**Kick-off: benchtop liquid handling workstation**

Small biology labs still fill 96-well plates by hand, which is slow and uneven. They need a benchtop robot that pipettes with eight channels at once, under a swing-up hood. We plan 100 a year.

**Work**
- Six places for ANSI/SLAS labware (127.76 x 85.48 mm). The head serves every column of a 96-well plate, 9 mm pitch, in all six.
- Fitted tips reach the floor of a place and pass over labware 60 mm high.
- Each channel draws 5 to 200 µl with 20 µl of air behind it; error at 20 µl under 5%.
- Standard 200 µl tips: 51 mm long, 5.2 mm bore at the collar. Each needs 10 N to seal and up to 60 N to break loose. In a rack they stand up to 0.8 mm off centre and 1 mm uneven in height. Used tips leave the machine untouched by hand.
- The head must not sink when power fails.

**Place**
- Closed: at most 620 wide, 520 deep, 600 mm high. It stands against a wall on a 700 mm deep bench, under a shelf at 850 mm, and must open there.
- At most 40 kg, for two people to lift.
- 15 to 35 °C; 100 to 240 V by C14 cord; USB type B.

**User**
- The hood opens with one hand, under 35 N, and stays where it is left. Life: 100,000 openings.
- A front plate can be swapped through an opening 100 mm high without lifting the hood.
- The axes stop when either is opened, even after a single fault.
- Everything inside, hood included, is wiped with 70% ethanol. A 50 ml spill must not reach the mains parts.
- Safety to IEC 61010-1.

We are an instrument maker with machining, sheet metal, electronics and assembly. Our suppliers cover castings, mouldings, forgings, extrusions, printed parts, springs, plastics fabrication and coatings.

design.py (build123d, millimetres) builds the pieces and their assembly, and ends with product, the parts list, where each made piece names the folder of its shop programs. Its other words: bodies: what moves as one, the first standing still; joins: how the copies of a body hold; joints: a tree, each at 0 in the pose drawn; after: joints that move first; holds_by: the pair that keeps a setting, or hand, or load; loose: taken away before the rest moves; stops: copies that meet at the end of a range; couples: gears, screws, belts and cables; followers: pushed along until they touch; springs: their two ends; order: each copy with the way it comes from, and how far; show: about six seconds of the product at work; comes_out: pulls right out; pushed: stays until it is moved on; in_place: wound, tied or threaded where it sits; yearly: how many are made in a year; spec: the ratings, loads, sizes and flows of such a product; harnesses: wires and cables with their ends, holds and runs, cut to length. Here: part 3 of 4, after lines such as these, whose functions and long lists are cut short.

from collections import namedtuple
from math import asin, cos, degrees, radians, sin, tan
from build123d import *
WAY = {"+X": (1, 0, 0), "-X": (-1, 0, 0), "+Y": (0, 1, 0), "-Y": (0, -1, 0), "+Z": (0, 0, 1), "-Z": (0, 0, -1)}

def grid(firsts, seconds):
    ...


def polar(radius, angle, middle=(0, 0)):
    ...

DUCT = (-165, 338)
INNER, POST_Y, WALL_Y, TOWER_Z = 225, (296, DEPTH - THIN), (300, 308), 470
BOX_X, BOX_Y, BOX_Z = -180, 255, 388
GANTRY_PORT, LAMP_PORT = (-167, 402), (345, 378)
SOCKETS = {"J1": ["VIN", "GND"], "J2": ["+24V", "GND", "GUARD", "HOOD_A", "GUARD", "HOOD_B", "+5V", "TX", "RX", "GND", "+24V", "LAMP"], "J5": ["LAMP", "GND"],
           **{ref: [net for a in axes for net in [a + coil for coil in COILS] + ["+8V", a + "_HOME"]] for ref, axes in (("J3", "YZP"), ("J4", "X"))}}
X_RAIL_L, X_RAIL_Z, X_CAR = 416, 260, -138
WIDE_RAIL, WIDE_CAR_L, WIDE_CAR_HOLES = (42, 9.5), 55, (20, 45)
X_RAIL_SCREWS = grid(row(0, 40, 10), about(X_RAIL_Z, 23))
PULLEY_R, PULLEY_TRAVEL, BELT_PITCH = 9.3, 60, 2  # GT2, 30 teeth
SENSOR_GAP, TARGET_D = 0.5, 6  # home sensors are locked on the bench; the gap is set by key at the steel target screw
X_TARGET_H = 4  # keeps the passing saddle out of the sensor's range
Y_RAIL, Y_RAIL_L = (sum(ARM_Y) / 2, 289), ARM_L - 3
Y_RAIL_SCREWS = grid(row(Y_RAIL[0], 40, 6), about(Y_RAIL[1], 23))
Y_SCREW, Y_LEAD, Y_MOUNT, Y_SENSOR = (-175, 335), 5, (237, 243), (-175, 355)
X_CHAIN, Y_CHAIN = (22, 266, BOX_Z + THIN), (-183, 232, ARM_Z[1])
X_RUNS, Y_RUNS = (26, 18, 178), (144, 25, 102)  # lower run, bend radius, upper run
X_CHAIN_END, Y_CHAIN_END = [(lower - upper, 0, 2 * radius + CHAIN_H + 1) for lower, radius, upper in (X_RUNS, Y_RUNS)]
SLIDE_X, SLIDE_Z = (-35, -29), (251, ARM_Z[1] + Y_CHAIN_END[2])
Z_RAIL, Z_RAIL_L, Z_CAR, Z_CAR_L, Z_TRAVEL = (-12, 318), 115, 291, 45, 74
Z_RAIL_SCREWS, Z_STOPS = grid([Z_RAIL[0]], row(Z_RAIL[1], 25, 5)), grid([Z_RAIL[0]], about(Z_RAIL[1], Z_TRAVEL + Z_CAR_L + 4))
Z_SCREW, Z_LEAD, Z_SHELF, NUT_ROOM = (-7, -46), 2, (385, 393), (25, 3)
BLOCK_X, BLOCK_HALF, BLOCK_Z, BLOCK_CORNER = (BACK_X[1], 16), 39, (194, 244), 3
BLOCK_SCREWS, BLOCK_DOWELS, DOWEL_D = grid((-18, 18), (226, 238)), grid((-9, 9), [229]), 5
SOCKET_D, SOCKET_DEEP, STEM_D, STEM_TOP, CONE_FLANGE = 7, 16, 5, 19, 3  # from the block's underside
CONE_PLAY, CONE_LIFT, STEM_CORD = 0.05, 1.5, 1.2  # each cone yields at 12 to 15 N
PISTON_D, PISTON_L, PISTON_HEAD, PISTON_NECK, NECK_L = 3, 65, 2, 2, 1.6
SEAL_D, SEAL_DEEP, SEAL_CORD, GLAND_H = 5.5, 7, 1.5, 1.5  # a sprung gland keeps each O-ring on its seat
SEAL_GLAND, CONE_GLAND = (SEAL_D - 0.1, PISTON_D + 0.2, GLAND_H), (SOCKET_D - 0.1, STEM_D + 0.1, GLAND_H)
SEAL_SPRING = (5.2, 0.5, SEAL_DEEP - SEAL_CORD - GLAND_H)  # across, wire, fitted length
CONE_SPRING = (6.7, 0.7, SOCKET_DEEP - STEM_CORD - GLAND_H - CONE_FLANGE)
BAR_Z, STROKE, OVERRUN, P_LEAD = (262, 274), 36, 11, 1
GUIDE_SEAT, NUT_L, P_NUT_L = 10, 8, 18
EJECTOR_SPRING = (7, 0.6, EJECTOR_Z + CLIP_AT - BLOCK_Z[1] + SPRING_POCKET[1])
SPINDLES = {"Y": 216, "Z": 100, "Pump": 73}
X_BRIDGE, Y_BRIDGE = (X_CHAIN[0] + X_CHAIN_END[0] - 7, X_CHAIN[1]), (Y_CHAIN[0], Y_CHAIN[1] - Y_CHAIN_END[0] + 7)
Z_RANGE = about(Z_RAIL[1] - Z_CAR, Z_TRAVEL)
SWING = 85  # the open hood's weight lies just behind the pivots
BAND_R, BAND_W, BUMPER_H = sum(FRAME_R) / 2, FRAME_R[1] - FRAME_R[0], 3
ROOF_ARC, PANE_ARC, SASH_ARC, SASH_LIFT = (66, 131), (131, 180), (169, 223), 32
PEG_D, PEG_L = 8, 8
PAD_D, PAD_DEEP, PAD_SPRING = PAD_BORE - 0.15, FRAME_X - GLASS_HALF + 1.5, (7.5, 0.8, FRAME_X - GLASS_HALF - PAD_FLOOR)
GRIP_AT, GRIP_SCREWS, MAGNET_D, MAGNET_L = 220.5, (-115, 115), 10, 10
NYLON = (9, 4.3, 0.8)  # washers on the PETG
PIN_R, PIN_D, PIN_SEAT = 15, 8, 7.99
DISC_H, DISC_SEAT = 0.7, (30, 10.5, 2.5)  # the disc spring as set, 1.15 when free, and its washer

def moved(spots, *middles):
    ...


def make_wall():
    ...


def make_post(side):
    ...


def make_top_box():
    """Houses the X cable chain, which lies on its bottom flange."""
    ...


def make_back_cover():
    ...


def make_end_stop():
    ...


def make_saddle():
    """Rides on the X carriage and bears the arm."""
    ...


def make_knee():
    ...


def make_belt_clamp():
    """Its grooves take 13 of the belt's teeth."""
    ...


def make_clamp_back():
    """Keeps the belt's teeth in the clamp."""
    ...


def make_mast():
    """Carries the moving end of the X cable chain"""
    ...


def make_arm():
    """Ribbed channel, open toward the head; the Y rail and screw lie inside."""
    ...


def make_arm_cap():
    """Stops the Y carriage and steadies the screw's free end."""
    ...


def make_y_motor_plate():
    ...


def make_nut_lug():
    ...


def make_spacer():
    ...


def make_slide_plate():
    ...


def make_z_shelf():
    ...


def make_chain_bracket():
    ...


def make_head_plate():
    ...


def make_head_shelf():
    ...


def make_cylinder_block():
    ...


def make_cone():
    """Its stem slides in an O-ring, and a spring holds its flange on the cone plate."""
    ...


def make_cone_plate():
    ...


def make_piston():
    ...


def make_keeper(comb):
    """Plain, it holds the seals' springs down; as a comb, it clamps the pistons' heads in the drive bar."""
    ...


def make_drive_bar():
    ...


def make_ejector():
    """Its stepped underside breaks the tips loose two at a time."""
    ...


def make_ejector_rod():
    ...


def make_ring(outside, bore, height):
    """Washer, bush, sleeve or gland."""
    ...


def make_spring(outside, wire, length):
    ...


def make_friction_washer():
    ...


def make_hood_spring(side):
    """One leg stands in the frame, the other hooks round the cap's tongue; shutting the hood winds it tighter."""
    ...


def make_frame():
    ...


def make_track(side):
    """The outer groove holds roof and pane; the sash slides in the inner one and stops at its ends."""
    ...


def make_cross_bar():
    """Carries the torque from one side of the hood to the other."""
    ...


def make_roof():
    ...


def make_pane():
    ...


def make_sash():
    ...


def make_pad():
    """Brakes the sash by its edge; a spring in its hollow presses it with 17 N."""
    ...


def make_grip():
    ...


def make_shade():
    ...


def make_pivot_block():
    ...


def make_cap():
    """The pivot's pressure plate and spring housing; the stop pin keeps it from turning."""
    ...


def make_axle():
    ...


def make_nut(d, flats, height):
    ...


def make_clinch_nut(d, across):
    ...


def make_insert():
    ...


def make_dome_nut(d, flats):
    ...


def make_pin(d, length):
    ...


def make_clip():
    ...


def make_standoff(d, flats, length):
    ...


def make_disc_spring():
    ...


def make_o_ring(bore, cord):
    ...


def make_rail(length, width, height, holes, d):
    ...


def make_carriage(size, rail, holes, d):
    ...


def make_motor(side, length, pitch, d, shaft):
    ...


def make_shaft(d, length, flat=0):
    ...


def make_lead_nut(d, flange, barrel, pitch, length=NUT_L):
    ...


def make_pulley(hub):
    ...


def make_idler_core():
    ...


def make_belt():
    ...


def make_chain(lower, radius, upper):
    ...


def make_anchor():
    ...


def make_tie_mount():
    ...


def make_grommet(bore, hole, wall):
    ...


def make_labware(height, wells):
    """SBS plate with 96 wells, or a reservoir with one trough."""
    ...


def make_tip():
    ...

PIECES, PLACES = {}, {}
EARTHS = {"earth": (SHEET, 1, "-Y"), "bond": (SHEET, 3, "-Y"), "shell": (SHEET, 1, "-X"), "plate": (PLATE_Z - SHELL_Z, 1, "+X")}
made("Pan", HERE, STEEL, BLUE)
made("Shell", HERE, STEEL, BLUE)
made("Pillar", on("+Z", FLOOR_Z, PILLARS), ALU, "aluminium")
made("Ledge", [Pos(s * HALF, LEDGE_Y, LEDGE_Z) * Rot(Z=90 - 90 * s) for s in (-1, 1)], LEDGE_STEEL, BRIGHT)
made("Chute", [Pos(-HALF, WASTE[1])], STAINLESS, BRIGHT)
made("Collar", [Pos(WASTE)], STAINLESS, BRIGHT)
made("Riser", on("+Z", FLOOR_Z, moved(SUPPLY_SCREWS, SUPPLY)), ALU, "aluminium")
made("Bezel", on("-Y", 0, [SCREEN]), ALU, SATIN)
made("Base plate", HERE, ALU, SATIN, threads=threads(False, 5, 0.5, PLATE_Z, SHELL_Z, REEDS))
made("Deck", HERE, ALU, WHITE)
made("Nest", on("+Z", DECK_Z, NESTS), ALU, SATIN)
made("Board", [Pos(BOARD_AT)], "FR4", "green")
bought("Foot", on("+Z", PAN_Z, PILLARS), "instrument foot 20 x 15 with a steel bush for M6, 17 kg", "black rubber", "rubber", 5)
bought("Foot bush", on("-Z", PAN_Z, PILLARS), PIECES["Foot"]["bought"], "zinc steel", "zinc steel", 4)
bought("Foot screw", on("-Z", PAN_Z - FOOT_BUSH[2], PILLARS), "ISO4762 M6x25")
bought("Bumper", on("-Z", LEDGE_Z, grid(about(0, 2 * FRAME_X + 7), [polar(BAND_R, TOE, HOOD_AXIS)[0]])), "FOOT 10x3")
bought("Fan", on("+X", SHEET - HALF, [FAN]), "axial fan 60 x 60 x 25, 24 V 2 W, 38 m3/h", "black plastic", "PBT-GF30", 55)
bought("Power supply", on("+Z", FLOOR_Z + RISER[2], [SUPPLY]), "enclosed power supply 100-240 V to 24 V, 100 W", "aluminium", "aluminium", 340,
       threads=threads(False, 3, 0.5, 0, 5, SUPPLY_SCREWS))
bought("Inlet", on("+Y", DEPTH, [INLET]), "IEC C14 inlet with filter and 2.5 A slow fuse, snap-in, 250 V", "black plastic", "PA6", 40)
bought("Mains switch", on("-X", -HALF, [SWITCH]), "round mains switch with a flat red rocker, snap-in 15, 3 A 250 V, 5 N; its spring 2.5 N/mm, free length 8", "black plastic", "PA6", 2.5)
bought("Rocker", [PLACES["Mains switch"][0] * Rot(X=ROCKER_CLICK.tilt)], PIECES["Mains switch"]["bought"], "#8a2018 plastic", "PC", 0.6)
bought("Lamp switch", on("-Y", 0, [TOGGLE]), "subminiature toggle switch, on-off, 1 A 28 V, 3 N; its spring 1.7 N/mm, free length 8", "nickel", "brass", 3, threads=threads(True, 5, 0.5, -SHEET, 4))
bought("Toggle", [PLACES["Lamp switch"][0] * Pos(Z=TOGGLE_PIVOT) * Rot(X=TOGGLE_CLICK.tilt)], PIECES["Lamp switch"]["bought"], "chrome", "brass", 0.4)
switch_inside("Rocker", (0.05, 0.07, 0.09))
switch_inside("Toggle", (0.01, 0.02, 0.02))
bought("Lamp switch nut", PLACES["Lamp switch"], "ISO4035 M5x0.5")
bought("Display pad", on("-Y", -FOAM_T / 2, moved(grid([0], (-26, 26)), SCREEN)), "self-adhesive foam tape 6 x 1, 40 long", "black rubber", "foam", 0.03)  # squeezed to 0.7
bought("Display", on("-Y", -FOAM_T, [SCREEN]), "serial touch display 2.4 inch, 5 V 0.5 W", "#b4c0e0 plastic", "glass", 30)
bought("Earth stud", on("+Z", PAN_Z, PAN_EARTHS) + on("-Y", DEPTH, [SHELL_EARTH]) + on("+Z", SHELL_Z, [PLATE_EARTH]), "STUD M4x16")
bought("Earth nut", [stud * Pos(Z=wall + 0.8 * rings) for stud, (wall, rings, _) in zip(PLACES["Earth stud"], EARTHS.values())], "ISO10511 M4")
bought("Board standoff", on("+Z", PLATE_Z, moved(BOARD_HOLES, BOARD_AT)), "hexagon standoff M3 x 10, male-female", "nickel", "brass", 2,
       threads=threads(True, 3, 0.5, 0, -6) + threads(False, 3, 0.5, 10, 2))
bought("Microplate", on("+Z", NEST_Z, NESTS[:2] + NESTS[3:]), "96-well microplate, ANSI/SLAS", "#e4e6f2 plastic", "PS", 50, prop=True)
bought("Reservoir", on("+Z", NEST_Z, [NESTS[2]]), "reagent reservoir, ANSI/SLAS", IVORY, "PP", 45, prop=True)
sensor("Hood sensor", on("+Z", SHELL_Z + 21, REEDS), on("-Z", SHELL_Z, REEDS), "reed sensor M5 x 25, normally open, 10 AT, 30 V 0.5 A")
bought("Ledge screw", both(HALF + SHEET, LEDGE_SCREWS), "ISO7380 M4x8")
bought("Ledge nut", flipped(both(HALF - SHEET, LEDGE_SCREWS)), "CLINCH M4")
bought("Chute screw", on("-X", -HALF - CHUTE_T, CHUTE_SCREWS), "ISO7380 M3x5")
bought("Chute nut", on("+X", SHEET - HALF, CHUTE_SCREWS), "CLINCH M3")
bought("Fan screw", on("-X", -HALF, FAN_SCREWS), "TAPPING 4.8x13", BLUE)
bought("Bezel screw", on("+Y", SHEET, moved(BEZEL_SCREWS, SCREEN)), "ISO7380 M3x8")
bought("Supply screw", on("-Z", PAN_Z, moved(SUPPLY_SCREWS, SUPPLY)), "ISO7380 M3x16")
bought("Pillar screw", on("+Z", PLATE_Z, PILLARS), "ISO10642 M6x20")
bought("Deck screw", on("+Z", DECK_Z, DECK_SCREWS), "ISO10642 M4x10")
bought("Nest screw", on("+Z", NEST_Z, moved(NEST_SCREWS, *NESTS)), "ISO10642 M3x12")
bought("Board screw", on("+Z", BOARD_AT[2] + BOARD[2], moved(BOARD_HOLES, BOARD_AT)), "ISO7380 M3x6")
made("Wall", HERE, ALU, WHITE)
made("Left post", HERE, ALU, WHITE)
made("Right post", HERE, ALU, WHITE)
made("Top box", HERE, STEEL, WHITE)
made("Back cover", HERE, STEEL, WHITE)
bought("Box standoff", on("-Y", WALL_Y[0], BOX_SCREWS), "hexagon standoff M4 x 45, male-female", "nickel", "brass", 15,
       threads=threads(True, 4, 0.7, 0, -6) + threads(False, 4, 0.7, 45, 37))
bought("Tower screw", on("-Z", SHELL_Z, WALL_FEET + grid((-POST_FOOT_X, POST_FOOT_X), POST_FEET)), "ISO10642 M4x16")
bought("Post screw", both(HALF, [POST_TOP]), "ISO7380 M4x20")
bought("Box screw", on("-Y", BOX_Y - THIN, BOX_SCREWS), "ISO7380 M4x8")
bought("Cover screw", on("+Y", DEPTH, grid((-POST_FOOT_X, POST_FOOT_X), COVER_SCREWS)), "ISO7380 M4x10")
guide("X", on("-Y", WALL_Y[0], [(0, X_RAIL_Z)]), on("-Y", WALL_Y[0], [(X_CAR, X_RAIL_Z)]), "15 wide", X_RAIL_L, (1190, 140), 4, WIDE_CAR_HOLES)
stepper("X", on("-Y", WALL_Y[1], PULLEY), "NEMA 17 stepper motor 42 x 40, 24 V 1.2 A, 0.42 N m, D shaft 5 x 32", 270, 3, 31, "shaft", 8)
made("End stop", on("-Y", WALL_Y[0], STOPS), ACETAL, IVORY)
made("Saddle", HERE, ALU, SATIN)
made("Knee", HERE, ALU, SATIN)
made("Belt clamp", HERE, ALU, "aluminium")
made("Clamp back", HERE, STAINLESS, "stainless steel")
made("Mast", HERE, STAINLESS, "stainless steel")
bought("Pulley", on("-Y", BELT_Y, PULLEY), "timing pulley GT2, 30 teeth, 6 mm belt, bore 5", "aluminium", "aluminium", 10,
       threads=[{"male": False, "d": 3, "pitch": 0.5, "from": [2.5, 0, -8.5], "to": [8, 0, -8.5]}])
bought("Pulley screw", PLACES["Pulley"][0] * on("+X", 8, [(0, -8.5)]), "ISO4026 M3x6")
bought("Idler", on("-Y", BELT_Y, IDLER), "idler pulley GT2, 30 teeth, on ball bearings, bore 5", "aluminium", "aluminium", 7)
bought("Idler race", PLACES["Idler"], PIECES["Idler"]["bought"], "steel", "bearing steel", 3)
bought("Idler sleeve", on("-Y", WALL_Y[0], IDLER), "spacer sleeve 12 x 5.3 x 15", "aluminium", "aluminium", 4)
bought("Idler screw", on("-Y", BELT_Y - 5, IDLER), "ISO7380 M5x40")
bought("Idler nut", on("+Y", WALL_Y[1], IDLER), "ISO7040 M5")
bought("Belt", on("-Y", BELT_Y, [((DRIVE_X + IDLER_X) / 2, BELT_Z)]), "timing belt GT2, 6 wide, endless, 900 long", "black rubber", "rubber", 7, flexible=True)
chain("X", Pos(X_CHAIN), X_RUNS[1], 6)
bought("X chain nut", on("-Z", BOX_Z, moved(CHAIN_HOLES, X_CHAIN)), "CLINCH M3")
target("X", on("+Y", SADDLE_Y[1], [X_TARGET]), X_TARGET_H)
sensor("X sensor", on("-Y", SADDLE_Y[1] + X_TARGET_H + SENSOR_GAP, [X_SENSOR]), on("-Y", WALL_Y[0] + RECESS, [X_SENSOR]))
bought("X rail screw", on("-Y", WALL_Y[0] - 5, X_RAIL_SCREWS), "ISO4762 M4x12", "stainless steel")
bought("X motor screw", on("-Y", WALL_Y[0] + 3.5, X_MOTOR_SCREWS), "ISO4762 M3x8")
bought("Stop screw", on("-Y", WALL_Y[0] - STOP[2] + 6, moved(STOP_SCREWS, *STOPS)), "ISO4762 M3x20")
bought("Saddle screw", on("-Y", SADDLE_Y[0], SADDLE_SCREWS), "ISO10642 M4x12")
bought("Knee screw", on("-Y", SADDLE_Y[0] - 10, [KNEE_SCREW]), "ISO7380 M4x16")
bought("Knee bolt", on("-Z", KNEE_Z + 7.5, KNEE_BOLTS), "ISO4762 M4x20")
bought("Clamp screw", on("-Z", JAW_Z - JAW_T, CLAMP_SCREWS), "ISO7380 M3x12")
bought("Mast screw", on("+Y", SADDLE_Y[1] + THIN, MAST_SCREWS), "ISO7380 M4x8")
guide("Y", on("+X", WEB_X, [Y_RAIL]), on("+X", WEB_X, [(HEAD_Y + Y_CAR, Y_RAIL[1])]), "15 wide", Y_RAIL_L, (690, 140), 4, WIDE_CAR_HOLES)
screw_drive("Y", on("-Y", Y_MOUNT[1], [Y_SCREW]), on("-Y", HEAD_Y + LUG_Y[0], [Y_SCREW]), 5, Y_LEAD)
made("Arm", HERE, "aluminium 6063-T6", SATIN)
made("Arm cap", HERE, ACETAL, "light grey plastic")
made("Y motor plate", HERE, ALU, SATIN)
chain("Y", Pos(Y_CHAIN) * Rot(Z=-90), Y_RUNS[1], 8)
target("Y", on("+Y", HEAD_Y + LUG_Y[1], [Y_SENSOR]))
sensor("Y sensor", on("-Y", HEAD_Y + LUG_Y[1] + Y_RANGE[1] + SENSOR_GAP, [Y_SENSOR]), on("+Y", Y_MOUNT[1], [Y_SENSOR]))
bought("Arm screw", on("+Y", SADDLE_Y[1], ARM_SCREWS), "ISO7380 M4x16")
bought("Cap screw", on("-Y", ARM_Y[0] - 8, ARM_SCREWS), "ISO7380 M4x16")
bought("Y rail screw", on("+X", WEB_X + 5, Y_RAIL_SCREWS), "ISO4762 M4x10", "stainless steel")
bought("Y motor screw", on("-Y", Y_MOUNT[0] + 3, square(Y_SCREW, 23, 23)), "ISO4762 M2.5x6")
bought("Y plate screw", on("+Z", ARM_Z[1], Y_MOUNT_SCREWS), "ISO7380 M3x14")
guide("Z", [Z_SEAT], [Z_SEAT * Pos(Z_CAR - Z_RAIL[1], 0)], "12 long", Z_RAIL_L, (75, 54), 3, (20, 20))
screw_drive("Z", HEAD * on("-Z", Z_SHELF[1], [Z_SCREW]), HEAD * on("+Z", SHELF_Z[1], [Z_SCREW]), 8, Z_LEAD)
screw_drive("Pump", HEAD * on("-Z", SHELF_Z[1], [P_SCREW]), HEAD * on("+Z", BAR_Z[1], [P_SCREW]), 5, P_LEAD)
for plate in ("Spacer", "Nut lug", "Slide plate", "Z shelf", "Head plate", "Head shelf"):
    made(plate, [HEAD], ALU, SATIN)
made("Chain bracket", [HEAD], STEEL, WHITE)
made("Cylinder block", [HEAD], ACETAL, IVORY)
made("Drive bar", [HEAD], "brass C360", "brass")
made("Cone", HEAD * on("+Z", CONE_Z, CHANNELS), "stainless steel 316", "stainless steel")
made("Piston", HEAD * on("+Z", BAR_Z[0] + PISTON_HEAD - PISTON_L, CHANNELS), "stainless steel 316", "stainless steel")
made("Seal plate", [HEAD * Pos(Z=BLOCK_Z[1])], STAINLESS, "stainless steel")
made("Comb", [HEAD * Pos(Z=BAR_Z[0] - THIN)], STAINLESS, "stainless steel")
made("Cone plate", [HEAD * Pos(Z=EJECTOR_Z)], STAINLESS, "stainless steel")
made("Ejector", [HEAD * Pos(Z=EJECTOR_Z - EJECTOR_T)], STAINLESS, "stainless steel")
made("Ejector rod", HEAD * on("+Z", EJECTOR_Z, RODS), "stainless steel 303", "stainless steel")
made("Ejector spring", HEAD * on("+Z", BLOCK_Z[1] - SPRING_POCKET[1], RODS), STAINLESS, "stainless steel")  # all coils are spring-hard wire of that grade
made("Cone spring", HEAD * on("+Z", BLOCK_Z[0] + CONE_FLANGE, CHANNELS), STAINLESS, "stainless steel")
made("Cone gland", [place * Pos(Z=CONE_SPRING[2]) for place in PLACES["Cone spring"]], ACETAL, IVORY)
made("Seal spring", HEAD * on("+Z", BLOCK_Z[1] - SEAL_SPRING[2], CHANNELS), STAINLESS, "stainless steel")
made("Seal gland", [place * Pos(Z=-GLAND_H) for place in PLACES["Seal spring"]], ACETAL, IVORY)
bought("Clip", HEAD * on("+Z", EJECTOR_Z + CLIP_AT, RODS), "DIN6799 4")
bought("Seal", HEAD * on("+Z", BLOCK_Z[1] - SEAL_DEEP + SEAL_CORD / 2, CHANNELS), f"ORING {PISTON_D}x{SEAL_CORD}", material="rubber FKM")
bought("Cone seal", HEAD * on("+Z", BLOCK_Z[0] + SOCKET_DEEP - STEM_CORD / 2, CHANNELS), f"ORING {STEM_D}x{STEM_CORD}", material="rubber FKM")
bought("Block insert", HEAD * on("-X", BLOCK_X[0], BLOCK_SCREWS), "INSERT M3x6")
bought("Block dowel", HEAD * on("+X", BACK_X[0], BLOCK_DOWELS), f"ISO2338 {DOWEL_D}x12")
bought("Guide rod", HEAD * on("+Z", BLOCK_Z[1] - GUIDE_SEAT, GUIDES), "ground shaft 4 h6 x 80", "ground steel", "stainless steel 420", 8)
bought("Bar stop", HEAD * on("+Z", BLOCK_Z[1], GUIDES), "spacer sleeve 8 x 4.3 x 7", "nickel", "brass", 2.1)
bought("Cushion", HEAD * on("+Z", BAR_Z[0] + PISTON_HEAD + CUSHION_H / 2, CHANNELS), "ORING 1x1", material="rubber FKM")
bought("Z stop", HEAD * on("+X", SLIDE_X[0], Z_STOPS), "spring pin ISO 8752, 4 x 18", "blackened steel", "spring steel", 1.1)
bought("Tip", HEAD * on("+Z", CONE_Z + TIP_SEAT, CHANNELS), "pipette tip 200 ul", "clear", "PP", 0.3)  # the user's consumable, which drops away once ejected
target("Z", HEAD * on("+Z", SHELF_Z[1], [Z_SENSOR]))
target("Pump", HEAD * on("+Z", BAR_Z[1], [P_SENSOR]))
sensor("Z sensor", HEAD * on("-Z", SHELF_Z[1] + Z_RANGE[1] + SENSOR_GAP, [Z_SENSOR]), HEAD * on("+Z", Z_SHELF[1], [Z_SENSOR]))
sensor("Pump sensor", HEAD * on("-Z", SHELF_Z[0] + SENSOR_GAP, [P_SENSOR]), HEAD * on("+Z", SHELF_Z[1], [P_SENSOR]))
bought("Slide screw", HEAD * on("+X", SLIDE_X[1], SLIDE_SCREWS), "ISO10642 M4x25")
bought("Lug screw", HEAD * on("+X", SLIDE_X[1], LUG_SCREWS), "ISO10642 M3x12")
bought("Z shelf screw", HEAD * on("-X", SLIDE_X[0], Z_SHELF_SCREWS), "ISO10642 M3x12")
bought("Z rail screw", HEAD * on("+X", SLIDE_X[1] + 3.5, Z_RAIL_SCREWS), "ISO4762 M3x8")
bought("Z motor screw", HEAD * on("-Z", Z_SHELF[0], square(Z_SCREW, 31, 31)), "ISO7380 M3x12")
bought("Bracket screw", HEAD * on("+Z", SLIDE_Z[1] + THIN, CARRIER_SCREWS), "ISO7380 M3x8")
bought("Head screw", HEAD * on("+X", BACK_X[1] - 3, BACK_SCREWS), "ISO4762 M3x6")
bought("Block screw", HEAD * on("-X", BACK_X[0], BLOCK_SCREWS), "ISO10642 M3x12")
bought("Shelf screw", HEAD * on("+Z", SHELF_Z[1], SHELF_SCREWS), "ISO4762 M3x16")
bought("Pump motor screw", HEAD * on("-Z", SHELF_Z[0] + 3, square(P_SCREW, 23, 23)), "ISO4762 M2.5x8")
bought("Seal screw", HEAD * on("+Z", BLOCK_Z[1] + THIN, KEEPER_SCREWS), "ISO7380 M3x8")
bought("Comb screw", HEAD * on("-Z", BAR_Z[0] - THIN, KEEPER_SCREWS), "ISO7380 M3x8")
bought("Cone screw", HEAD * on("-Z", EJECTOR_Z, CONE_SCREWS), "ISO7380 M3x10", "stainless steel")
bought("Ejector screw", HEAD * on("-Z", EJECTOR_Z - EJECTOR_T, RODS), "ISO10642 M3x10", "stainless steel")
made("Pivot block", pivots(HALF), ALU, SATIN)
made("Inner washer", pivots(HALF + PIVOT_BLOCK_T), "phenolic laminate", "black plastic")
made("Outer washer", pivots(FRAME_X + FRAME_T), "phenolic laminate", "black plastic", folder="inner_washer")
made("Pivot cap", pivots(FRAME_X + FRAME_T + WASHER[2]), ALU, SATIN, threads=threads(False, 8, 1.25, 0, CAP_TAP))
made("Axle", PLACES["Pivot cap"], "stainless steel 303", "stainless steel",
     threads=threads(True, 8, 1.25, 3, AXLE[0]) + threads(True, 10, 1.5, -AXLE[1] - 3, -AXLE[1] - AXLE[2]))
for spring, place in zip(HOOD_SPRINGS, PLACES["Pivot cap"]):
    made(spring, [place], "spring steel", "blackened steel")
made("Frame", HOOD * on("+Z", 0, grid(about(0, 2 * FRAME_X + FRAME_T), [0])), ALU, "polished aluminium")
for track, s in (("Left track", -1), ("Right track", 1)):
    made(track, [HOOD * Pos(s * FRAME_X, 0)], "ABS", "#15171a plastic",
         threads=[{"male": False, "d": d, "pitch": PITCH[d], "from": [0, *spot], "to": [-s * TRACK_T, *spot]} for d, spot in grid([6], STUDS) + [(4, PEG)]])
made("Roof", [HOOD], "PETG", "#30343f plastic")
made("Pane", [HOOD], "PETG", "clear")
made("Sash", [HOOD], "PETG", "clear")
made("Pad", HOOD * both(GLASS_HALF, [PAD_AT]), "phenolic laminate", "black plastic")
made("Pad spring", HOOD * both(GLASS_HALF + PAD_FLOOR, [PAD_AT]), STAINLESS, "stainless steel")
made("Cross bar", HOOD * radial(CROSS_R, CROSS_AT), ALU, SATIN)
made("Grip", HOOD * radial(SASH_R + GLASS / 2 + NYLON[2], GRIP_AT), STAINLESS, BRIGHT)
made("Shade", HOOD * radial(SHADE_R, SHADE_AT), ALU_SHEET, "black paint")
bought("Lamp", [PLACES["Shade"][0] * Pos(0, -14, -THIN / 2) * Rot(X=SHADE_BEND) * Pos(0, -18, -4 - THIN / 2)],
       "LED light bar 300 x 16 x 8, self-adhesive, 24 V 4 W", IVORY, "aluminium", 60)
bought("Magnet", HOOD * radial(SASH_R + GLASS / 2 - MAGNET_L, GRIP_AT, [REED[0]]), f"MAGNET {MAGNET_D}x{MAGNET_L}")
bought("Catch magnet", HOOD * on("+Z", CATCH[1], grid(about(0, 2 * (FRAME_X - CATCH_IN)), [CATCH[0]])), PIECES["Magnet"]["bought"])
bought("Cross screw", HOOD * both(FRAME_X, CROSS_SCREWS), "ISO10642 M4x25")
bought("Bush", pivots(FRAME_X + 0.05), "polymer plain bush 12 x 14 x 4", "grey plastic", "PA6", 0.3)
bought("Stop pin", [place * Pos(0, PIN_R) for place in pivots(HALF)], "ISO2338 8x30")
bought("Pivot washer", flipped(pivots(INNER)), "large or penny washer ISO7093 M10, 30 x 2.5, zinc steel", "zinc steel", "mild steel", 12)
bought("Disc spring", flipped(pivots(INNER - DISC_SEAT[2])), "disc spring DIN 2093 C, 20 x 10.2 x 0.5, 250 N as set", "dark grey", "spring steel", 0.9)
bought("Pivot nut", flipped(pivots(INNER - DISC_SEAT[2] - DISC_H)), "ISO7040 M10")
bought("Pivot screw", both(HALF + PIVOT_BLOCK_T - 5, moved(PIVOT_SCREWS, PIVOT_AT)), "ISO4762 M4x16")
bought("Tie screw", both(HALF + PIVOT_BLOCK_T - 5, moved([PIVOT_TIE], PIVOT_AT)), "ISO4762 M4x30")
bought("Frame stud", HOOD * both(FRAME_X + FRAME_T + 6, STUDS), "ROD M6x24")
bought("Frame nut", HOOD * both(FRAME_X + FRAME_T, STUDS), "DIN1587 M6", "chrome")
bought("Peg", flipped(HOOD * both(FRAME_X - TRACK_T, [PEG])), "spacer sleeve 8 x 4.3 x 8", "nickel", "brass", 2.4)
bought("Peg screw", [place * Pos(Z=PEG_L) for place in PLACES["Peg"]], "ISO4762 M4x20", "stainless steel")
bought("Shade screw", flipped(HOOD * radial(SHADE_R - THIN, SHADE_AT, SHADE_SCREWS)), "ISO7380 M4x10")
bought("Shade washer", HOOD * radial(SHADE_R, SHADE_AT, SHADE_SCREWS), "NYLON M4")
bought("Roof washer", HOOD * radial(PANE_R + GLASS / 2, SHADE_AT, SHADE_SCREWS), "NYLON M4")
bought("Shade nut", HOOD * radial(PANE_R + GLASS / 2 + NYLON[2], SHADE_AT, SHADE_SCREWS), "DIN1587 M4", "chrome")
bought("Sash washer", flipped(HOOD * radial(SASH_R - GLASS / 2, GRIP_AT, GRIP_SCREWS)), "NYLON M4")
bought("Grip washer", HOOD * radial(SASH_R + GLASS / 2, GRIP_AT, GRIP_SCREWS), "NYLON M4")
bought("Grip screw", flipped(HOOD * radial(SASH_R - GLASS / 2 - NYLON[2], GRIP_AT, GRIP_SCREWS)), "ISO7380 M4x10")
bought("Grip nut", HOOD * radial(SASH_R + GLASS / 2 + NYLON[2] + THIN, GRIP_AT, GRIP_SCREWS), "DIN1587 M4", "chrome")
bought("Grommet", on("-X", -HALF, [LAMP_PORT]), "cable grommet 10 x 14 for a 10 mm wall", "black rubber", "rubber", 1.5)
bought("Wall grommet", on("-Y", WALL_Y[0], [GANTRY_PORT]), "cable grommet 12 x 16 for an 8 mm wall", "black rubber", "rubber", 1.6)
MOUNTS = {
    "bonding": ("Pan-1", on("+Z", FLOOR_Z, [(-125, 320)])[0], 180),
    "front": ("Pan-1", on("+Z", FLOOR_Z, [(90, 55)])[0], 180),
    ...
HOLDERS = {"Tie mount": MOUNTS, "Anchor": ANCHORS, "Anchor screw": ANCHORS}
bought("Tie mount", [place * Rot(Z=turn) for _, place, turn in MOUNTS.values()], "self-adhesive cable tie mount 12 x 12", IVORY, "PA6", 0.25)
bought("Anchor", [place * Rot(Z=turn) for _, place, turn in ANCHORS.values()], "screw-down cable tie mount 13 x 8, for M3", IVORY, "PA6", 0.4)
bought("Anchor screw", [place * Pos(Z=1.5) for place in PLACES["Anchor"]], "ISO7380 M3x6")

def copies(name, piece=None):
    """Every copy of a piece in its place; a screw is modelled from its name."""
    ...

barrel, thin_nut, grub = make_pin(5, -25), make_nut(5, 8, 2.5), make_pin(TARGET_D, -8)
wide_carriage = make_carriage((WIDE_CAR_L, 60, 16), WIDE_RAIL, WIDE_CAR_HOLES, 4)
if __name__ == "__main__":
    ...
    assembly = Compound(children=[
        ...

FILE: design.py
        *copies("Earth stud", make_pin(4, 16)),  # Earth stud
        *copies("Earth nut", make_nut(4, 7, 5)),  # Earth nut
        *copies("Board standoff", make_standoff(3, 5.5, 10)),  # Board standoff
        *copies("Microplate", make_labware(14.35, True)),  # Microplate
        *copies("Reservoir", make_labware(22, False)),  # Reservoir
        *copies("Hood sensor", barrel),  # Hood sensor
        *copies("Hood sensor nut", thin_nut),  # Hood sensor nut
        *copies("Ledge screw"),  # Ledge screw
        *copies("Chute screw"),  # Chute screw
        *copies("Ledge nut", make_clinch_nut(4, 7.9)),  # Ledge nut
        *copies("Chute nut", make_clinch_nut(3, 6.3)),  # Chute nut
        *copies("Fan screw"),  # Fan screw
        *copies("Bezel screw"),  # Bezel screw
        *copies("Supply screw"),  # Supply screw
        *copies("Pillar screw"),  # Pillar screw
        *copies("Deck screw"),  # Deck screw
        *copies("Nest screw"),  # Nest screw
        *copies("Board screw"),  # Board screw
        *copies("Wall", make_wall()),  # Wall
        *copies("Left post", make_post(-1)),  # Left post
        *copies("Right post", make_post(1)),  # Right post
        *copies("Top box", make_top_box()),  # Top box
        *copies("Back cover", make_back_cover()),  # Back cover
        *copies("Box standoff", make_standoff(4, 7, WALL_Y[0] - BOX_Y)),  # Box standoff
        *copies("Tower screw"),  # Tower screw
        *copies("Post screw"),  # Post screw
        *copies("Box screw"),  # Box screw
        *copies("Cover screw"),  # Cover screw
        *copies("X rail", make_rail(X_RAIL_L, *WIDE_RAIL, moved(X_RAIL_SCREWS, (0, -X_RAIL_Z)), 4)),  # X rail
        *copies("X carriage", wide_carriage),  # X carriage
        *copies("X motor", make_motor(42, 40, 31, 3, 5)),  # X motor
        *copies("X shaft", make_shaft(5, 32, 18)),  # X shaft
        *copies("End stop", make_end_stop()),  # End stop
        *copies("Saddle", make_saddle()),  # Saddle
        *copies("Knee", make_knee()),  # Knee
        *copies("Belt clamp", make_belt_clamp()),  # Belt clamp
        *copies("Clamp back", make_clamp_back()),  # Clamp back
        *copies("Mast", make_mast()),  # Mast
        *copies("Pulley", make_pulley(True)),  # Pulley
        *copies("Pulley screw", make_pin(3, -6)),  # Pulley screw
        *copies("Idler", make_pulley(False)),  # Idler
        *copies("Idler race", make_idler_core()),  # Idler race
        *copies("Idler sleeve", make_ring(12, 5.3, 15)),  # Idler sleeve
        *copies("Idler screw"),  # Idler screw
        *copies("Idler nut", make_nut(5, 8, 6.2)),  # Idler nut
        *copies("Belt", make_belt()),  # Belt
        *copies("X chain", make_chain(*X_RUNS)),  # X chain
        *copies("X target", make_pin(TARGET_D, -8 - X_TARGET_H)),  # X target
        *copies("X sensor", barrel),  # X sensor
        *copies("X sensor nut", thin_nut),  # X sensor nut
        *copies("X rail screw"),  # X rail screw
        *copies("X motor screw"),  # X motor screw
        *copies("Stop screw"),  # Stop screw
        *copies("Saddle screw"),  # Saddle screw
        *copies("Knee screw"),  # Knee screw
        *copies("Knee bolt"),  # Knee bolt
        *copies("Clamp screw"),  # Clamp screw
        *copies("Mast screw"),  # Mast screw
        *copies("X chain screw"),  # X chain screw
        *copies("X chain nut", make_clinch_nut(3, 6.3)),  # X chain nut
        *copies("Y rail", make_rail(Y_RAIL_L, *WIDE_RAIL, moved(Y_RAIL_SCREWS, (-Y_RAIL[0], -Y_RAIL[1])), 4)),  # Y rail
        *copies("Y carriage", wide_carriage),  # Y carriage
        *copies("Y motor", make_motor(28, 32, 23, 2.5, 5)),  # Y motor
        *copies("Y spindle", make_shaft(5, SPINDLES["Y"])),  # Y spindle
        *copies("Y nut", make_lead_nut(5, 20, 8, 14)),  # Y nut
        *copies("Y nut screw"),  # Y nut screw
        *copies("Arm", make_arm()),  # Arm
        *copies("Arm cap", make_arm_cap()),  # Arm cap
        *copies("Y motor plate", make_y_motor_plate()),  # Y motor plate
        *copies("Y chain", make_chain(*Y_RUNS)),  # Y chain
        *copies("Y target", grub),  # Y target
        *copies("Y sensor", barrel),  # Y sensor
        *copies("Y sensor nut", thin_nut),  # Y sensor nut
        *copies("Arm screw"),  # Arm screw
        *copies("Cap screw"),  # Cap screw
        *copies("Y rail screw"),  # Y rail screw
        *copies("Y motor screw"),  # Y motor screw
        *copies("Y plate screw"),  # Y plate screw
        *copies("Y chain screw"),  # Y chain screw
        *copies("Z rail", make_rail(Z_RAIL_L, 12, 8, [(z - Z_RAIL[1], 0) for _, z in Z_RAIL_SCREWS], 3)),  # Z rail
        *copies("Z carriage", make_carriage((Z_CAR_L, 27, 13), (12, 8), (20, 20), 3)),  # Z carriage
        *copies("Z motor", make_motor(42, 34, 31, 3, 8)),  # Z motor
        *copies("Z spindle", make_shaft(8, SPINDLES["Z"])),  # Z spindle
        *copies("Z nut", make_lead_nut(8, 22, 10.2, 16)),  # Z nut
        *copies("Z nut screw"),  # Z nut screw
        *copies("Pump motor", make_motor(28, 51, 23, 2.5, 5)),  # Pump motor
        *copies("Pump spindle", make_shaft(5, SPINDLES["Pump"])),  # Pump spindle
        *copies("Pump nut", make_lead_nut(5, 20, 8, 14, P_NUT_L)),  # Pump nut
        *copies("Pump nut screw"),  # Pump nut screw
        *copies("Spacer", make_spacer()),  # Spacer
        *copies("Nut lug", make_nut_lug()),  # Nut lug
        *copies("Slide plate", make_slide_plate()),  # Slide plate
        *copies("Z shelf", make_z_shelf()),  # Z shelf
        *copies("Head plate", make_head_plate()),  # Head plate
        *copies("Head shelf", make_head_shelf()),  # Head shelf
        *copies("Chain bracket", make_chain_bracket()),  # Chain bracket
        *copies("Cylinder block", make_cylinder_block()),  # Cylinder block
        *copies("Drive bar", make_drive_bar()),  # Drive bar
        *copies("Cone", make_cone()),  # Cone
        *copies("Piston", make_piston()),  # Piston
        *copies("Seal plate", make_keeper(False)),  # Seal plate
        *copies("Comb", make_keeper(True)),  # Comb
        *copies("Ejector", make_ejector()),  # Ejector
        *copies("Ejector rod", make_ejector_rod()),  # Ejector rod
        *copies("Ejector spring", make_spring(*EJECTOR_SPRING)),  # Ejector spring
        *copies("Cone spring", make_spring(*CONE_SPRING)),  # Cone spring
        *copies("Cone gland", make_ring(*CONE_GLAND)),  # Cone gland
        *copies("Cone seal", make_o_ring(STEM_D, STEM_CORD)),  # Cone seal
        *copies("Cone plate", make_cone_plate()),  # Cone plate
        *copies("Cone screw"),  # Cone screw
        *copies("Seal spring", make_spring(*SEAL_SPRING)),  # Seal spring
        *copies("Seal gland", make_ring(*SEAL_GLAND)),  # Seal gland
        *copies("Block insert", make_insert()),  # Block insert
        *copies("Block dowel", make_pin(DOWEL_D, 12)),  # Block dowel
        *copies("Clip", make_clip()),  # Clip
        *copies("Seal", make_o_ring(PISTON_D, SEAL_CORD)),  # Seal
        *copies("Guide rod", make_pin(4, 80)),  # Guide rod
        *copies("Bar stop", make_ring(8, 4.3, BAR_Z[0] - OVERRUN - BLOCK_Z[1])),  # Bar stop
        *copies("Cushion", make_o_ring(1, 1)),  # Cushion
        *copies("Z stop", make_ring(4, 2.4, 18)),  # Z stop
        *copies("Tip", make_tip()),  # Tip
        *copies("Z target", grub),  # Z target
        *copies("Z sensor", barrel),  # Z sensor
        *copies("Z sensor nut", thin_nut),  # Z sensor nut
        *copies("Pump target", grub),  # Pump target
        *copies("Pump sensor", barrel),  # Pump sensor
        *copies("Pump sensor nut", thin_nut),  # Pump sensor nut
        *copies("Slide screw"),  # Slide screw
        *copies("Lug screw"),  # Lug screw
        *copies("Z shelf screw"),  # Z shelf screw
        *copies("Z rail screw"),  # Z rail screw
        *copies("Z motor screw"),  # Z motor screw
        *copies("Bracket screw"),  # Bracket screw
        *copies("Head screw"),  # Head screw
        *copies("Block screw"),  # Block screw
        *copies("Shelf screw"),  # Shelf screw
        *copies("Pump motor screw"),  # Pump motor screw
        *copies("Seal screw"),  # Seal screw
        *copies("Comb screw"),  # Comb screw
        *copies("Ejector screw"),  # Ejector screw
        *copies("Pivot block", make_pivot_block()),  # Pivot block
        *copies("Inner washer", make_friction_washer()),  # Inner washer
        *copies("Outer washer", make_friction_washer()),  # Outer washer
        *copies("Pivot cap", make_cap()),  # Pivot cap
        *copies("Axle", make_axle()),  # Axle
        *copies("Left spring", make_hood_spring(-1)),  # Left spring

        *copies("Right spring", make_hood_spring(1)),  # Right spring
        *copies("Frame", make_frame()),  # Frame
        *copies("Left track", make_track(-1)),  # Left track
        *copies("Right track", make_track(1)),  # Right track
        *copies("Roof", make_roof()),  # Roof
        *copies("Pane", make_pane()),  # Pane
        *copies("Sash", make_sash()),  # Sash
        *copies("Pad", make_pad()),  # Pad
        *copies("Pad spring", make_spring(*PAD_SPRING)),  # Pad spring
        *copies("Cross bar", make_cross_bar()),  # Cross bar
        *copies("Cross screw"),  # Cross screw
        *copies("Grip", make_grip()),  # Grip
        *copies("Shade", make_shade()),  # Shade
        *copies("Lamp", Box(300, 16, 8)),  # Lamp
        *copies("Magnet", make_pin(MAGNET_D, MAGNET_L)),  # Magnet
        *copies("Catch magnet", make_pin(MAGNET_D, MAGNET_L)),  # Catch magnet
        *copies("Bush", make_ring(14, 12.05, 3.9)),  # Bush
        *copies("Stop pin", make_pin(PIN_D, 30)),  # Stop pin
        *copies("Pivot washer", make_ring(*DISC_SEAT)),  # Pivot washer
        *copies("Disc spring", make_disc_spring()),  # Disc spring
        *copies("Pivot nut", make_nut(10, 16, 11.4)),  # Pivot nut
        *copies("Pivot screw"),  # Pivot screw
        *copies("Tie screw"),  # Tie screw
        *copies("Frame stud", make_pin(6, -24)),  # Frame stud
        *copies("Frame nut", make_dome_nut(6, 10)),  # Frame nut
        *copies("Peg", make_ring(PEG_D, 4.3, PEG_L)),  # Peg
        *copies("Peg screw"),  # Peg screw
        *copies("Shade screw"),  # Shade screw
        *copies("Shade washer", make_ring(*NYLON)),  # Shade washer
        *copies("Roof washer", make_ring(*NYLON)),  # Roof washer
        *copies("Shade nut", make_dome_nut(4, 7)),  # Shade nut
        *copies("Sash washer", make_ring(*NYLON)),  # Sash washer
        *copies("Grip washer", make_ring(*NYLON)),  # Grip washer
        *copies("Grip screw"),  # Grip screw
        *copies("Grip nut", make_dome_nut(4, 7)),  # Grip nut
        *copies("Grommet", make_grommet(10, 14, 10)),  # Grommet
        *copies("Wall grommet", make_grommet(12, 16, 8)),  # Wall grommet
        *copies("Tie mount", make_tie_mount()),  # Tie mount
        *copies("Anchor", make_anchor()),  # Anchor
        *copies("Anchor screw"),  # Anchor screw
    ])


def every(names):
    return [f"{name}-{k + 1}" for name in names.split(", ") for k in range(len(PLACES[name]))]


def put(names, side, travel=40):
    return [{"put": [names] if names[0] == "@" else every(names), "from": WAY[side], "travel": travel}]


def fit(names, travel=30, way=1):
    """Each piece in turn goes in along its own axis; copies that point the same way share a step."""
    steps = {}
    for name in names.split(", "):
        for copy, place in zip(every(name), PLACES[name]):
            steps.setdefault((name, *(round(way * v, 4) for v in place.z_axis.direction)), []).append(copy)
    return [{"put": group, "from": key[1:], "travel": travel} for key, group in steps.items()]


def railed(axis, side, aside):
    """A rail is screwed down; its carriage is pushed aside for the screws under it."""
    middle, reach = PLACES[axis + " carriage"][0].position, WIDE_CAR_L / 2 + 4
    screws = dict(zip(every(axis + " rail screw"), PLACES[axis + " rail screw"]))
    under = [copy for copy, place in screws.items() if abs(getattr(place.position - middle, axis)) < reach]
    return put(f"{axis} rail, {axis} carriage", side) + [
        {"put": [copy for copy in screws if copy not in under], "from": WAY[side], "travel": 40},
        {"put": under, "from": WAY[side], "travel": 40, "aside": {axis + " carriage-1": aside}}]


def group(name, steps, side, travel):
    return [{"group": name, "steps": steps}] + put("@" + name, side, travel)


def some(name, numbers, way=1, travel=20):
    return [{"put": [f"{name}-{k}"], "from": tuple(PLACES[name][k - 1].z_axis.direction * way), "travel": travel} for k in numbers]


def sideways(name, k, pieces, more=(), travel=30):
    """One of a left and a right group: its pieces are put together on the bench, and it goes on from its side."""
    first, *rest = pieces.split(", ")
    steps = [{"put": [f"{first}-{k}"]}] + [step for piece in rest for step in some(piece, [k], -1, 35)]
    return group(f"{name} {k}", steps + list(more), ("-X", "+X")[k - 1], travel)


def joined(names, others, how):
    firsts, seconds = every(names), every(others)
    return [[a, seconds[k % len(seconds)], how] for k, a in enumerate(firsts)]


def origin(name, k=0, spot=(0, 0, 0)):
    return tuple((PLACES[name][k] * Pos(spot)).position)


def axis_joints(name, on_body, moves, way, travel, shaft, lead, **more):
    """A slide, and the motor shaft that drives it."""
    turn = tuple(PLACES[shaft][0].z_axis.direction) if name != "x" else WAY["+Y"]
    return [{"name": name, "type": "slide", "on": on_body, "moves": moves, "at": origin(SLIDERS[name]), "axis": WAY[way], "range": travel, **more},
            {"name": name + " motor", "type": "hinge", "on": on_body, "moves": name + " rotor", "at": origin(shaft), "axis": turn,
             "range": [v * 360 / lead for v in travel], **more}]


def go(seconds, **mm):
    return {"move": {name + " motor": v * 360 / LEADS[name] for name, v in mm.items()}, "seconds": seconds}


def holders(*hosts):
    return [(piece, k + 1) for piece, table in HOLDERS.items() for k, (host, _, _) in enumerate(table.values()) if host in hosts]


def mounts(*hosts):
    return [f"{piece}-{k}" for piece, k in holders(*hosts)]


def stick(*hosts):
    return [step for piece, k in holders(*hosts) for step in some(piece, [k])]


def ties(*names, lift=3):
    """Holds on mounts and anchors; the bundle's middle is that far above them."""
    return {name: {"tie": copy, "at": tuple((place * Pos(Z=height + lift)).position), "along": tuple(place.x_axis.direction)}
            for piece, height in (("Tie mount", 3.5), ("Anchor", 5)) for name, copy, place in zip(HOLDERS[piece], every(piece), PLACES[piece]) if name in names}


def end(name, by, at, out, k=0, **more):
    """A harness end on a bought unit, given in the unit's own coordinates."""
    place = PLACES[name][k] * Plane(at, z_dir=WAY[out]).location
    return {"on": f"{name}-{k + 1}", "by": by, "at": tuple(place.position), "out": tuple(place.z_axis.direction), **more}


def coils(name, size, lower, upper):
    """Springs from one body to another; the name of a piece stands for its copy of the same number."""
    return [{"copy": copy, **{key: [every(body)[k] if body in PLACES else body, origin(name, k, (0, 0, z))] for key, body, z in (("from", lower, 0), ("to", upper, size[2]))}}
            for k, copy in enumerate(every(name))]


def ring(name):
    k, (wall, _, out) = list(EARTHS).index(name), EARTHS[name]
    return {"on": f"Earth stud-{k + 1}", "by": "ring M4", "at": origin("Earth stud", k, (0, 0, wall)), "out": WAY[out], "row": tuple(PLACES["Earth stud"][k].z_axis.direction)}


def socket(ref):
    return {"board": "Board-1", "ref": ref}


def drive_ends(*axes):
    """Each motor and each home sensor has a socket of its own."""
    exits = {"X": ((-21, 0, -34), "-X", "+Z"), "Y": ((14, 0, -27), "+X", "+Z"), "Z": ((-12, -21, -29), "-Y", "+X"), "Pump": ((14, 0, -45), "+X", "+Y")}
    return {**{a[0] + " motor": end(a + " motor", "JST PH 4", *exits[a][:2], row=WAY[exits[a][2]]) for a in axes},
            **{a[0] + " home": end(a + " sensor", "M5 2", (0, 0, -25), "-Z") for a in axes}}


def wires(ref, pins, size, amps):
    colours = ("red", "blue", "green", "black", "brown", "white")
    return [[net, f"{ref}.{k + 1}", pin, f"{size} {colours[k % 6]}", amps[k % len(amps)]] for k, (net, pin) in enumerate(zip(SOCKETS[ref], pins))]


def pins(**counts):
    return [f"{name}.{k + 1}" for name, count in counts.items() for k in range(count)]


def drive_wires(ref, axes, amps):
    return wires(ref, [pin for a in axes for pin in pins(**{a + " motor": 4, a + " home": 2})], "AWG26 flex", [amps] * 4 + [0.003] * 2)


HARNESSES = [
    {"name": "Mains", "after": "@shell",
     "ends": {"inlet": end("Inlet", "spade 4.8", (0, 0, -40), "-Z", row=WAY["+X"], pitch=9),
              "switch": end("Mains switch", "spade 4.8", (0, 0, -19), "-Z", row=WAY["+Z"], pitch=7),
              "supply": end("Power supply", "ferrule", (-64.5, 20, 12), "-X", row=WAY["+Y"], pitch=9.5),
              "earth": ring("earth")},
     "holds": ties("mains"),
     "runs": [["inlet", 85, "mains", 100, "supply"], ["switch", 145, "mains"], ["mains", 65, "earth"]],
     "wires": [["L", "inlet.1", "switch.1", "0.75 mm2 brown", 1], ["L1", "switch.2", "supply.1", "0.75 mm2 brown", 1], ["N", "inlet.3", "supply.2", "0.75 mm2 blue", 1],
               ["PE", "inlet.2", "earth.1", "0.75 mm2 green-yellow"]]},
    {"name": "Bonding", "after": "@shell",
     "ends": {"bond": ring("bond"), "shell": ring("shell"), "plate": {**ring("plate"), "after": "@tower"}, "supply": end("Power supply", "ferrule", (-64.5, 34.3, 12), "-X")},
     "holds": ties("bonding", lift=1.2),
     "runs": [["bond", 60, "supply"], ["bond", 100, "shell"], ["bond", 100, "bonding", 130, (-172, 326, 100), "plate"]],
     "wires": [["PE", "bond.1", name + ".1", "0.75 mm2 green-yellow"] for name in ("supply", "shell", "plate")]},
    {"name": "Base", "after": "Board-1",
     "ends": {"J1": socket("J1"), "J2": socket("J2"),
              "supply": end("Power supply", "ferrule", (-64.5, -30, 12), "-X", row=WAY["+Y"], pitch=9.5, after="@shell"),
              "blower": end("Fan", "lead", (27, 0, 25), "+Z", after="@shell"),
              **{name: end("Hood sensor", "lead", (0, 0, -25), "-Z", k, after="@tower") for k, name in enumerate(("reed_a", "reed_b"))},
              "display": end("Display", "JST PH 4", (0, 14, 0), "-Z", row=WAY["+X"], after="@shell"),
              "toggle": end("Lamp switch", "solder", (0, 0, -11), "-Z", after="@shell")},
     "holds": {**{name: {**hold, "after": "@shell"} for name, hold in ties("front", "corner", "middle", "fan").items()}, **ties("duct")},
     "runs": [["display", 135, "front", 170, "middle", 180, "fan"], {"via": ["fan", 205, (*DUCT, 95), "duct"], "cover": "ties"}, ["duct", 155, "J2"], ["duct", 85, "J1"],
              ["toggle", 90, "front"], ["reed_a", 140, "corner", 110, "middle"], ["reed_b", 128, "corner"], ["blower", 80, "fan"], ["supply", 175, "fan"]],
     "wires": wires("J1", pins(supply=2), "AWG20", [2.5]) + wires("J2", pins(blower=2, reed_a=2, reed_b=2, display=4, toggle=2), "AWG26", [0.2])},
    {"name": "X axis", "after": "Inner washer-1", "ends": {"J4": socket("J4"), **drive_ends("X")}, "holds": ties("board", "drive", lift=2),
     "runs": [{"via": ["J4", 120, "board", 125, "drive"], "cover": "ties"}, ["drive", 105, "X motor"], ["drive", 160, "X home"]], "wires": drive_wires("J4", "X", 1.2)},
    {"name": "Gantry", "after": "Inner washer-1", "ends": {"J3": socket("J3"), **drive_ends("Y", "Z", "Pump")},
     "holds": {**ties("riser", "port", "box", "X fixed", "arm", lift=2.5), **ties("Y fixed", "slide", "head", lift=2),
               "X moving": {"tie": "Mast-1", "at": (*X_BRIDGE, X_CHAIN[2] + X_CHAIN_END[2] - 5.5), "along": WAY["+X"]},
               "Y moving": {"tie": "Chain bracket-1", "at": (*Y_BRIDGE, SLIDE_Z[1] - 5.5), "along": WAY["-Y"]}},
     "runs": [["J3", 130, "riser", 135, "port", 150, (-167, 322, 398), (-167, 295, 402), (-160, 268, 397), "box", 132, "X fixed"],
              {"via": ["X fixed", 293, "X moving"], "chain": True},
              {"via": ["X moving", 154, (-151, 266, 435), (-151, 266, 449), (-151, 291, 449), (-148, 291, 378), (-148, 270, 377), "arm"], "dressed": True},
              ["arm", 36, (-181, 266, 377), "Y fixed"], {"via": ["Y fixed", 356, (-183, 88, 376), (-183, 88, 430), "Y moving"], "chain": True},
              {"via": ["Y moving", 56, (-183, 212, 430), (-183, 212, 445), (-183, 198, 444), "slide"], "dressed": True},
              {"via": ["slide", 230, (-115, 197, 447), (-72, 175, 400), (-85, 135, 335), "head"], "cover": "braid"}, ["head", 85, "P motor"], ["head", 105, (-88, 172, 345), (-90, 183, 376), "P home"],
              ["arm", 60, (-150, 270, 360), "Y motor"], ["arm", 65, (-178, 290, 376), "Y home"], ["slide", 50, "Z motor"], ["slide", 55, "Z home"]],
     "wires": drive_wires("J3", "YZP", 0.7)},
    {"name": "Lamp", "after": "Pivot nut-2", "ends": {"J5": socket("J5"), "lamp": end("Lamp", "lead", (-100, 8, 0), "+Y")},
     "holds": ties("foot", "post", "hinge", "frame", "roof", lift=2),
     "runs": [{"via": ["J5", 140, "foot", 138, "post", 140, (-215, *LAMP_PORT), (-241, *LAMP_PORT), "hinge", 250, (-243, 240, 395), "frame",
                       210, (-225, 150, 515), (-200, 80, 505), "roof", 65, "lamp"], "cover": "sleeve"}],
     "wires": wires("J5", pins(lamp=2), "AWG24 flex", [0.17])},
]
LEADS = {"x": PULLEY_TRAVEL, "y": Y_LEAD, "z": Z_LEAD, "pump": P_LEAD}
SLIDERS = {"x": "X carriage", "y": "Y carriage", "z": "Z carriage", "pump": "Pump nut"}
RAISED = {"z motor": Z_RANGE[1] * 360 / Z_LEAD}


def act(name, joint, grip, spot, by, curve):
    """What a hand does at a spot of a copy; the curve is joint value against newtons."""
    piece, k = grip.split("-")
    return {"act": name, "joint": joint, "from": curve[0][0], "to": curve[-1][0], "grip": grip, "at": origin(piece, int(k) - 1, spot),
            "hold": "Pan-1", "by": by, "curve": curve, "source": "worked"}


BOW = (0, *polar(BAND_R, 206))
BRAKE = [[f"{washer} washer-{k}", f"Frame-{k}"] for washer, k in grid(("Inner", "Outer"), (1, 2))] + every("Disc spring, Left spring, Right spring")
CAUGHT = BRAKE + every("Catch magnet")
PADS = [[pad, "Sash-1"] for pad in every("Pad")] + every("Pad spring")
ACTS = [
    act("key press", "power", "Rocker-1", (0, 4, 3.5), every("Rocker plunger, Rocker spring"), [[0, 5], [7, 4.5], [10, 1], [13, -2], [20, -2.5]]),
    act("key press", "lamp", "Toggle-1", (0, 0, 7.5), every("Toggle plunger, Toggle spring"), [[0, 3], [8, 2.5], [9, 0.6], [10, -1], [18, -1.5]]),
    act("door open", "hood", "Frame-2", BOW, CAUGHT, [[0, 30], [0.5, 17], [2, 14], [20, 16], [45, 15], [SWING, 10]]),
    act("plate in nest", "plate", "Microplate-3", (0, 0, 10), [["Microplate-3", "Nest-4"]], [[30, 0.5], [4, 0.5], [3, 0.8], [0, 0.5]]),
    act("door close", "hood", "Frame-2", BOW, CAUGHT, [[SWING, 16], [45, 12], [20, 11], [2, 12], [0.5, 9], [0, -4]]),
    act("sash open", "sash", "Grip-1", (0, -12, 10), PADS, [[0, 17], [2, 16], [SASH_LIFT, 16]]),
    act("sash close", "sash", "Grip-1", (0, -12, 10), PADS, [[SASH_LIFT, 6], [30, 5], [0, 5]]),
    act("lift", "plate", "Microplate-3", (0, 0, 10), [], [[0, 0.5], [30, 0.5]]),
]

product = {
    "name": "Benchtop liquid handling workstation",
    "yearly": 100,
    "pieces": PIECES,
    "bodies": {
        "frame": ["Pan-1"],
        "rocker": every("Rocker, Rocker spring"),
        "toggle": every("Toggle, Toggle spring"),
        "x rotor": every("X shaft, Pulley, Pulley screw"),
        "idler": ["Idler-1"],
        "arm": every("X carriage, Saddle, Saddle screw, Knee, Knee screw, Knee bolt, Belt clamp, Clamp back, Clamp screw, Mast, Mast screw, Arm, Arm screw, Arm cap, Cap screw, "
                     "Y rail, Y rail screw, Y motor plate, Y plate screw, Y motor, Y motor screw, Y sensor, Y sensor nut, Y chain, Y chain screw, X target")
        + mounts("Arm-1"),
        "y rotor": ["Y spindle-1"],
        "slide": every("Y carriage, Spacer, Slide plate, Slide screw, Nut lug, Y target, Lug screw, Y nut, Y nut screw, Z rail, Z rail screw, Z stop, Z shelf, Z shelf screw, "
                       "Z motor, Z motor screw, Z sensor, Z sensor nut, Chain bracket, Bracket screw") + mounts("Chain bracket-1"),
        "z rotor": ["Z spindle-1"],
        "head": every("Z carriage, Head plate, Head screw, Head shelf, Shelf screw, Z nut, Z nut screw, Pump motor, Pump motor screw, Pump sensor, Pump sensor nut, "
                      "Cylinder block, Block screw, Block insert, Block dowel, Cone seal, Cone gland, Cone spring, Cone plate, Cone screw, "
                      "Seal, Seal gland, Seal spring, Seal plate, Seal screw, Guide rod, Bar stop, Z target") + mounts("Head shelf-1"),
        "pump rotor": ["Pump spindle-1"],
        "plunger": every("Drive bar, Pump target, Piston, Cushion, Comb, Comb screw, Pump nut, Pump nut screw"),
        "ejector": every("Ejector, Ejector rod, Ejector screw, Clip, Ejector spring"),
        "hood": every("Frame, Bush, Left track, Right track, Frame stud, Frame nut, Peg, Peg screw, Roof, Pane, Pad spring, Shade, Shade screw, "
                      "Shade washer, Roof washer, Shade nut, Lamp, Cross bar, Cross screw, Catch magnet") + mounts("Frame-1", "Shade-1"),
        "sash": every("Sash, Grip, Sash washer, Grip washer, Grip screw, Grip nut, Magnet"),
        "plate": ["Microplate-3"],
        **{copy: [copy] for copy in every("Cone, Tip, Pad, Rocker plunger, Toggle plunger")},
    },
    # screws on the moving axes, set screws, studs and the axles in their caps also get threadlocker
    "joins": joined("Guide rod, Block insert, Seal", "Cylinder block", "press") + joined("Bar stop", "Cylinder block", "rests") + joined("Z stop", "Slide plate", "press")
    + joined("Block dowel", "Head plate", "press")
    + joined("Stop pin", "Pivot block", "press") + joined("Bush", "Frame", "press") + joined("Earth stud", "Pan, Pan, Shell, Base plate", "press")
    + joined("Ledge nut, Chute nut", "Shell", "press") + joined("X chain nut", "Top box", "press")
    + joined("Inlet, Mains switch", "Shell", "snap") + joined("Bumper", "Ledge", "glue")
    # neutral silicone shuts the seams against spills, and beds roof and pane in their grooves
    + joined("Collar, Hood sensor, Wall", "Base plate", "glue") + joined("Ledge", "Shell", "glue")
    + joined("Left track, Right track", "Roof", "glue") + joined("Left track, Right track", "Pane", "glue")
    + joined("Catch magnet", "Left track, Right track", "glue") + joined("Lamp", "Shade", "glue") + joined("Magnet", "Sash", "glue")
    + joined("Display pad", "Shell", "glue")
    + [[copy, host, "glue"] for copy, (host, _, _) in zip(every("Tie mount"), MOUNTS.values())]
    + [[ware, f"Nest-{k}", "rests"] for ware, k in (("Microplate-1", 1), ("Microplate-2", 2), ("Reservoir-1", 3), ("Microplate-4", 5), ("Microplate-5", 6))],
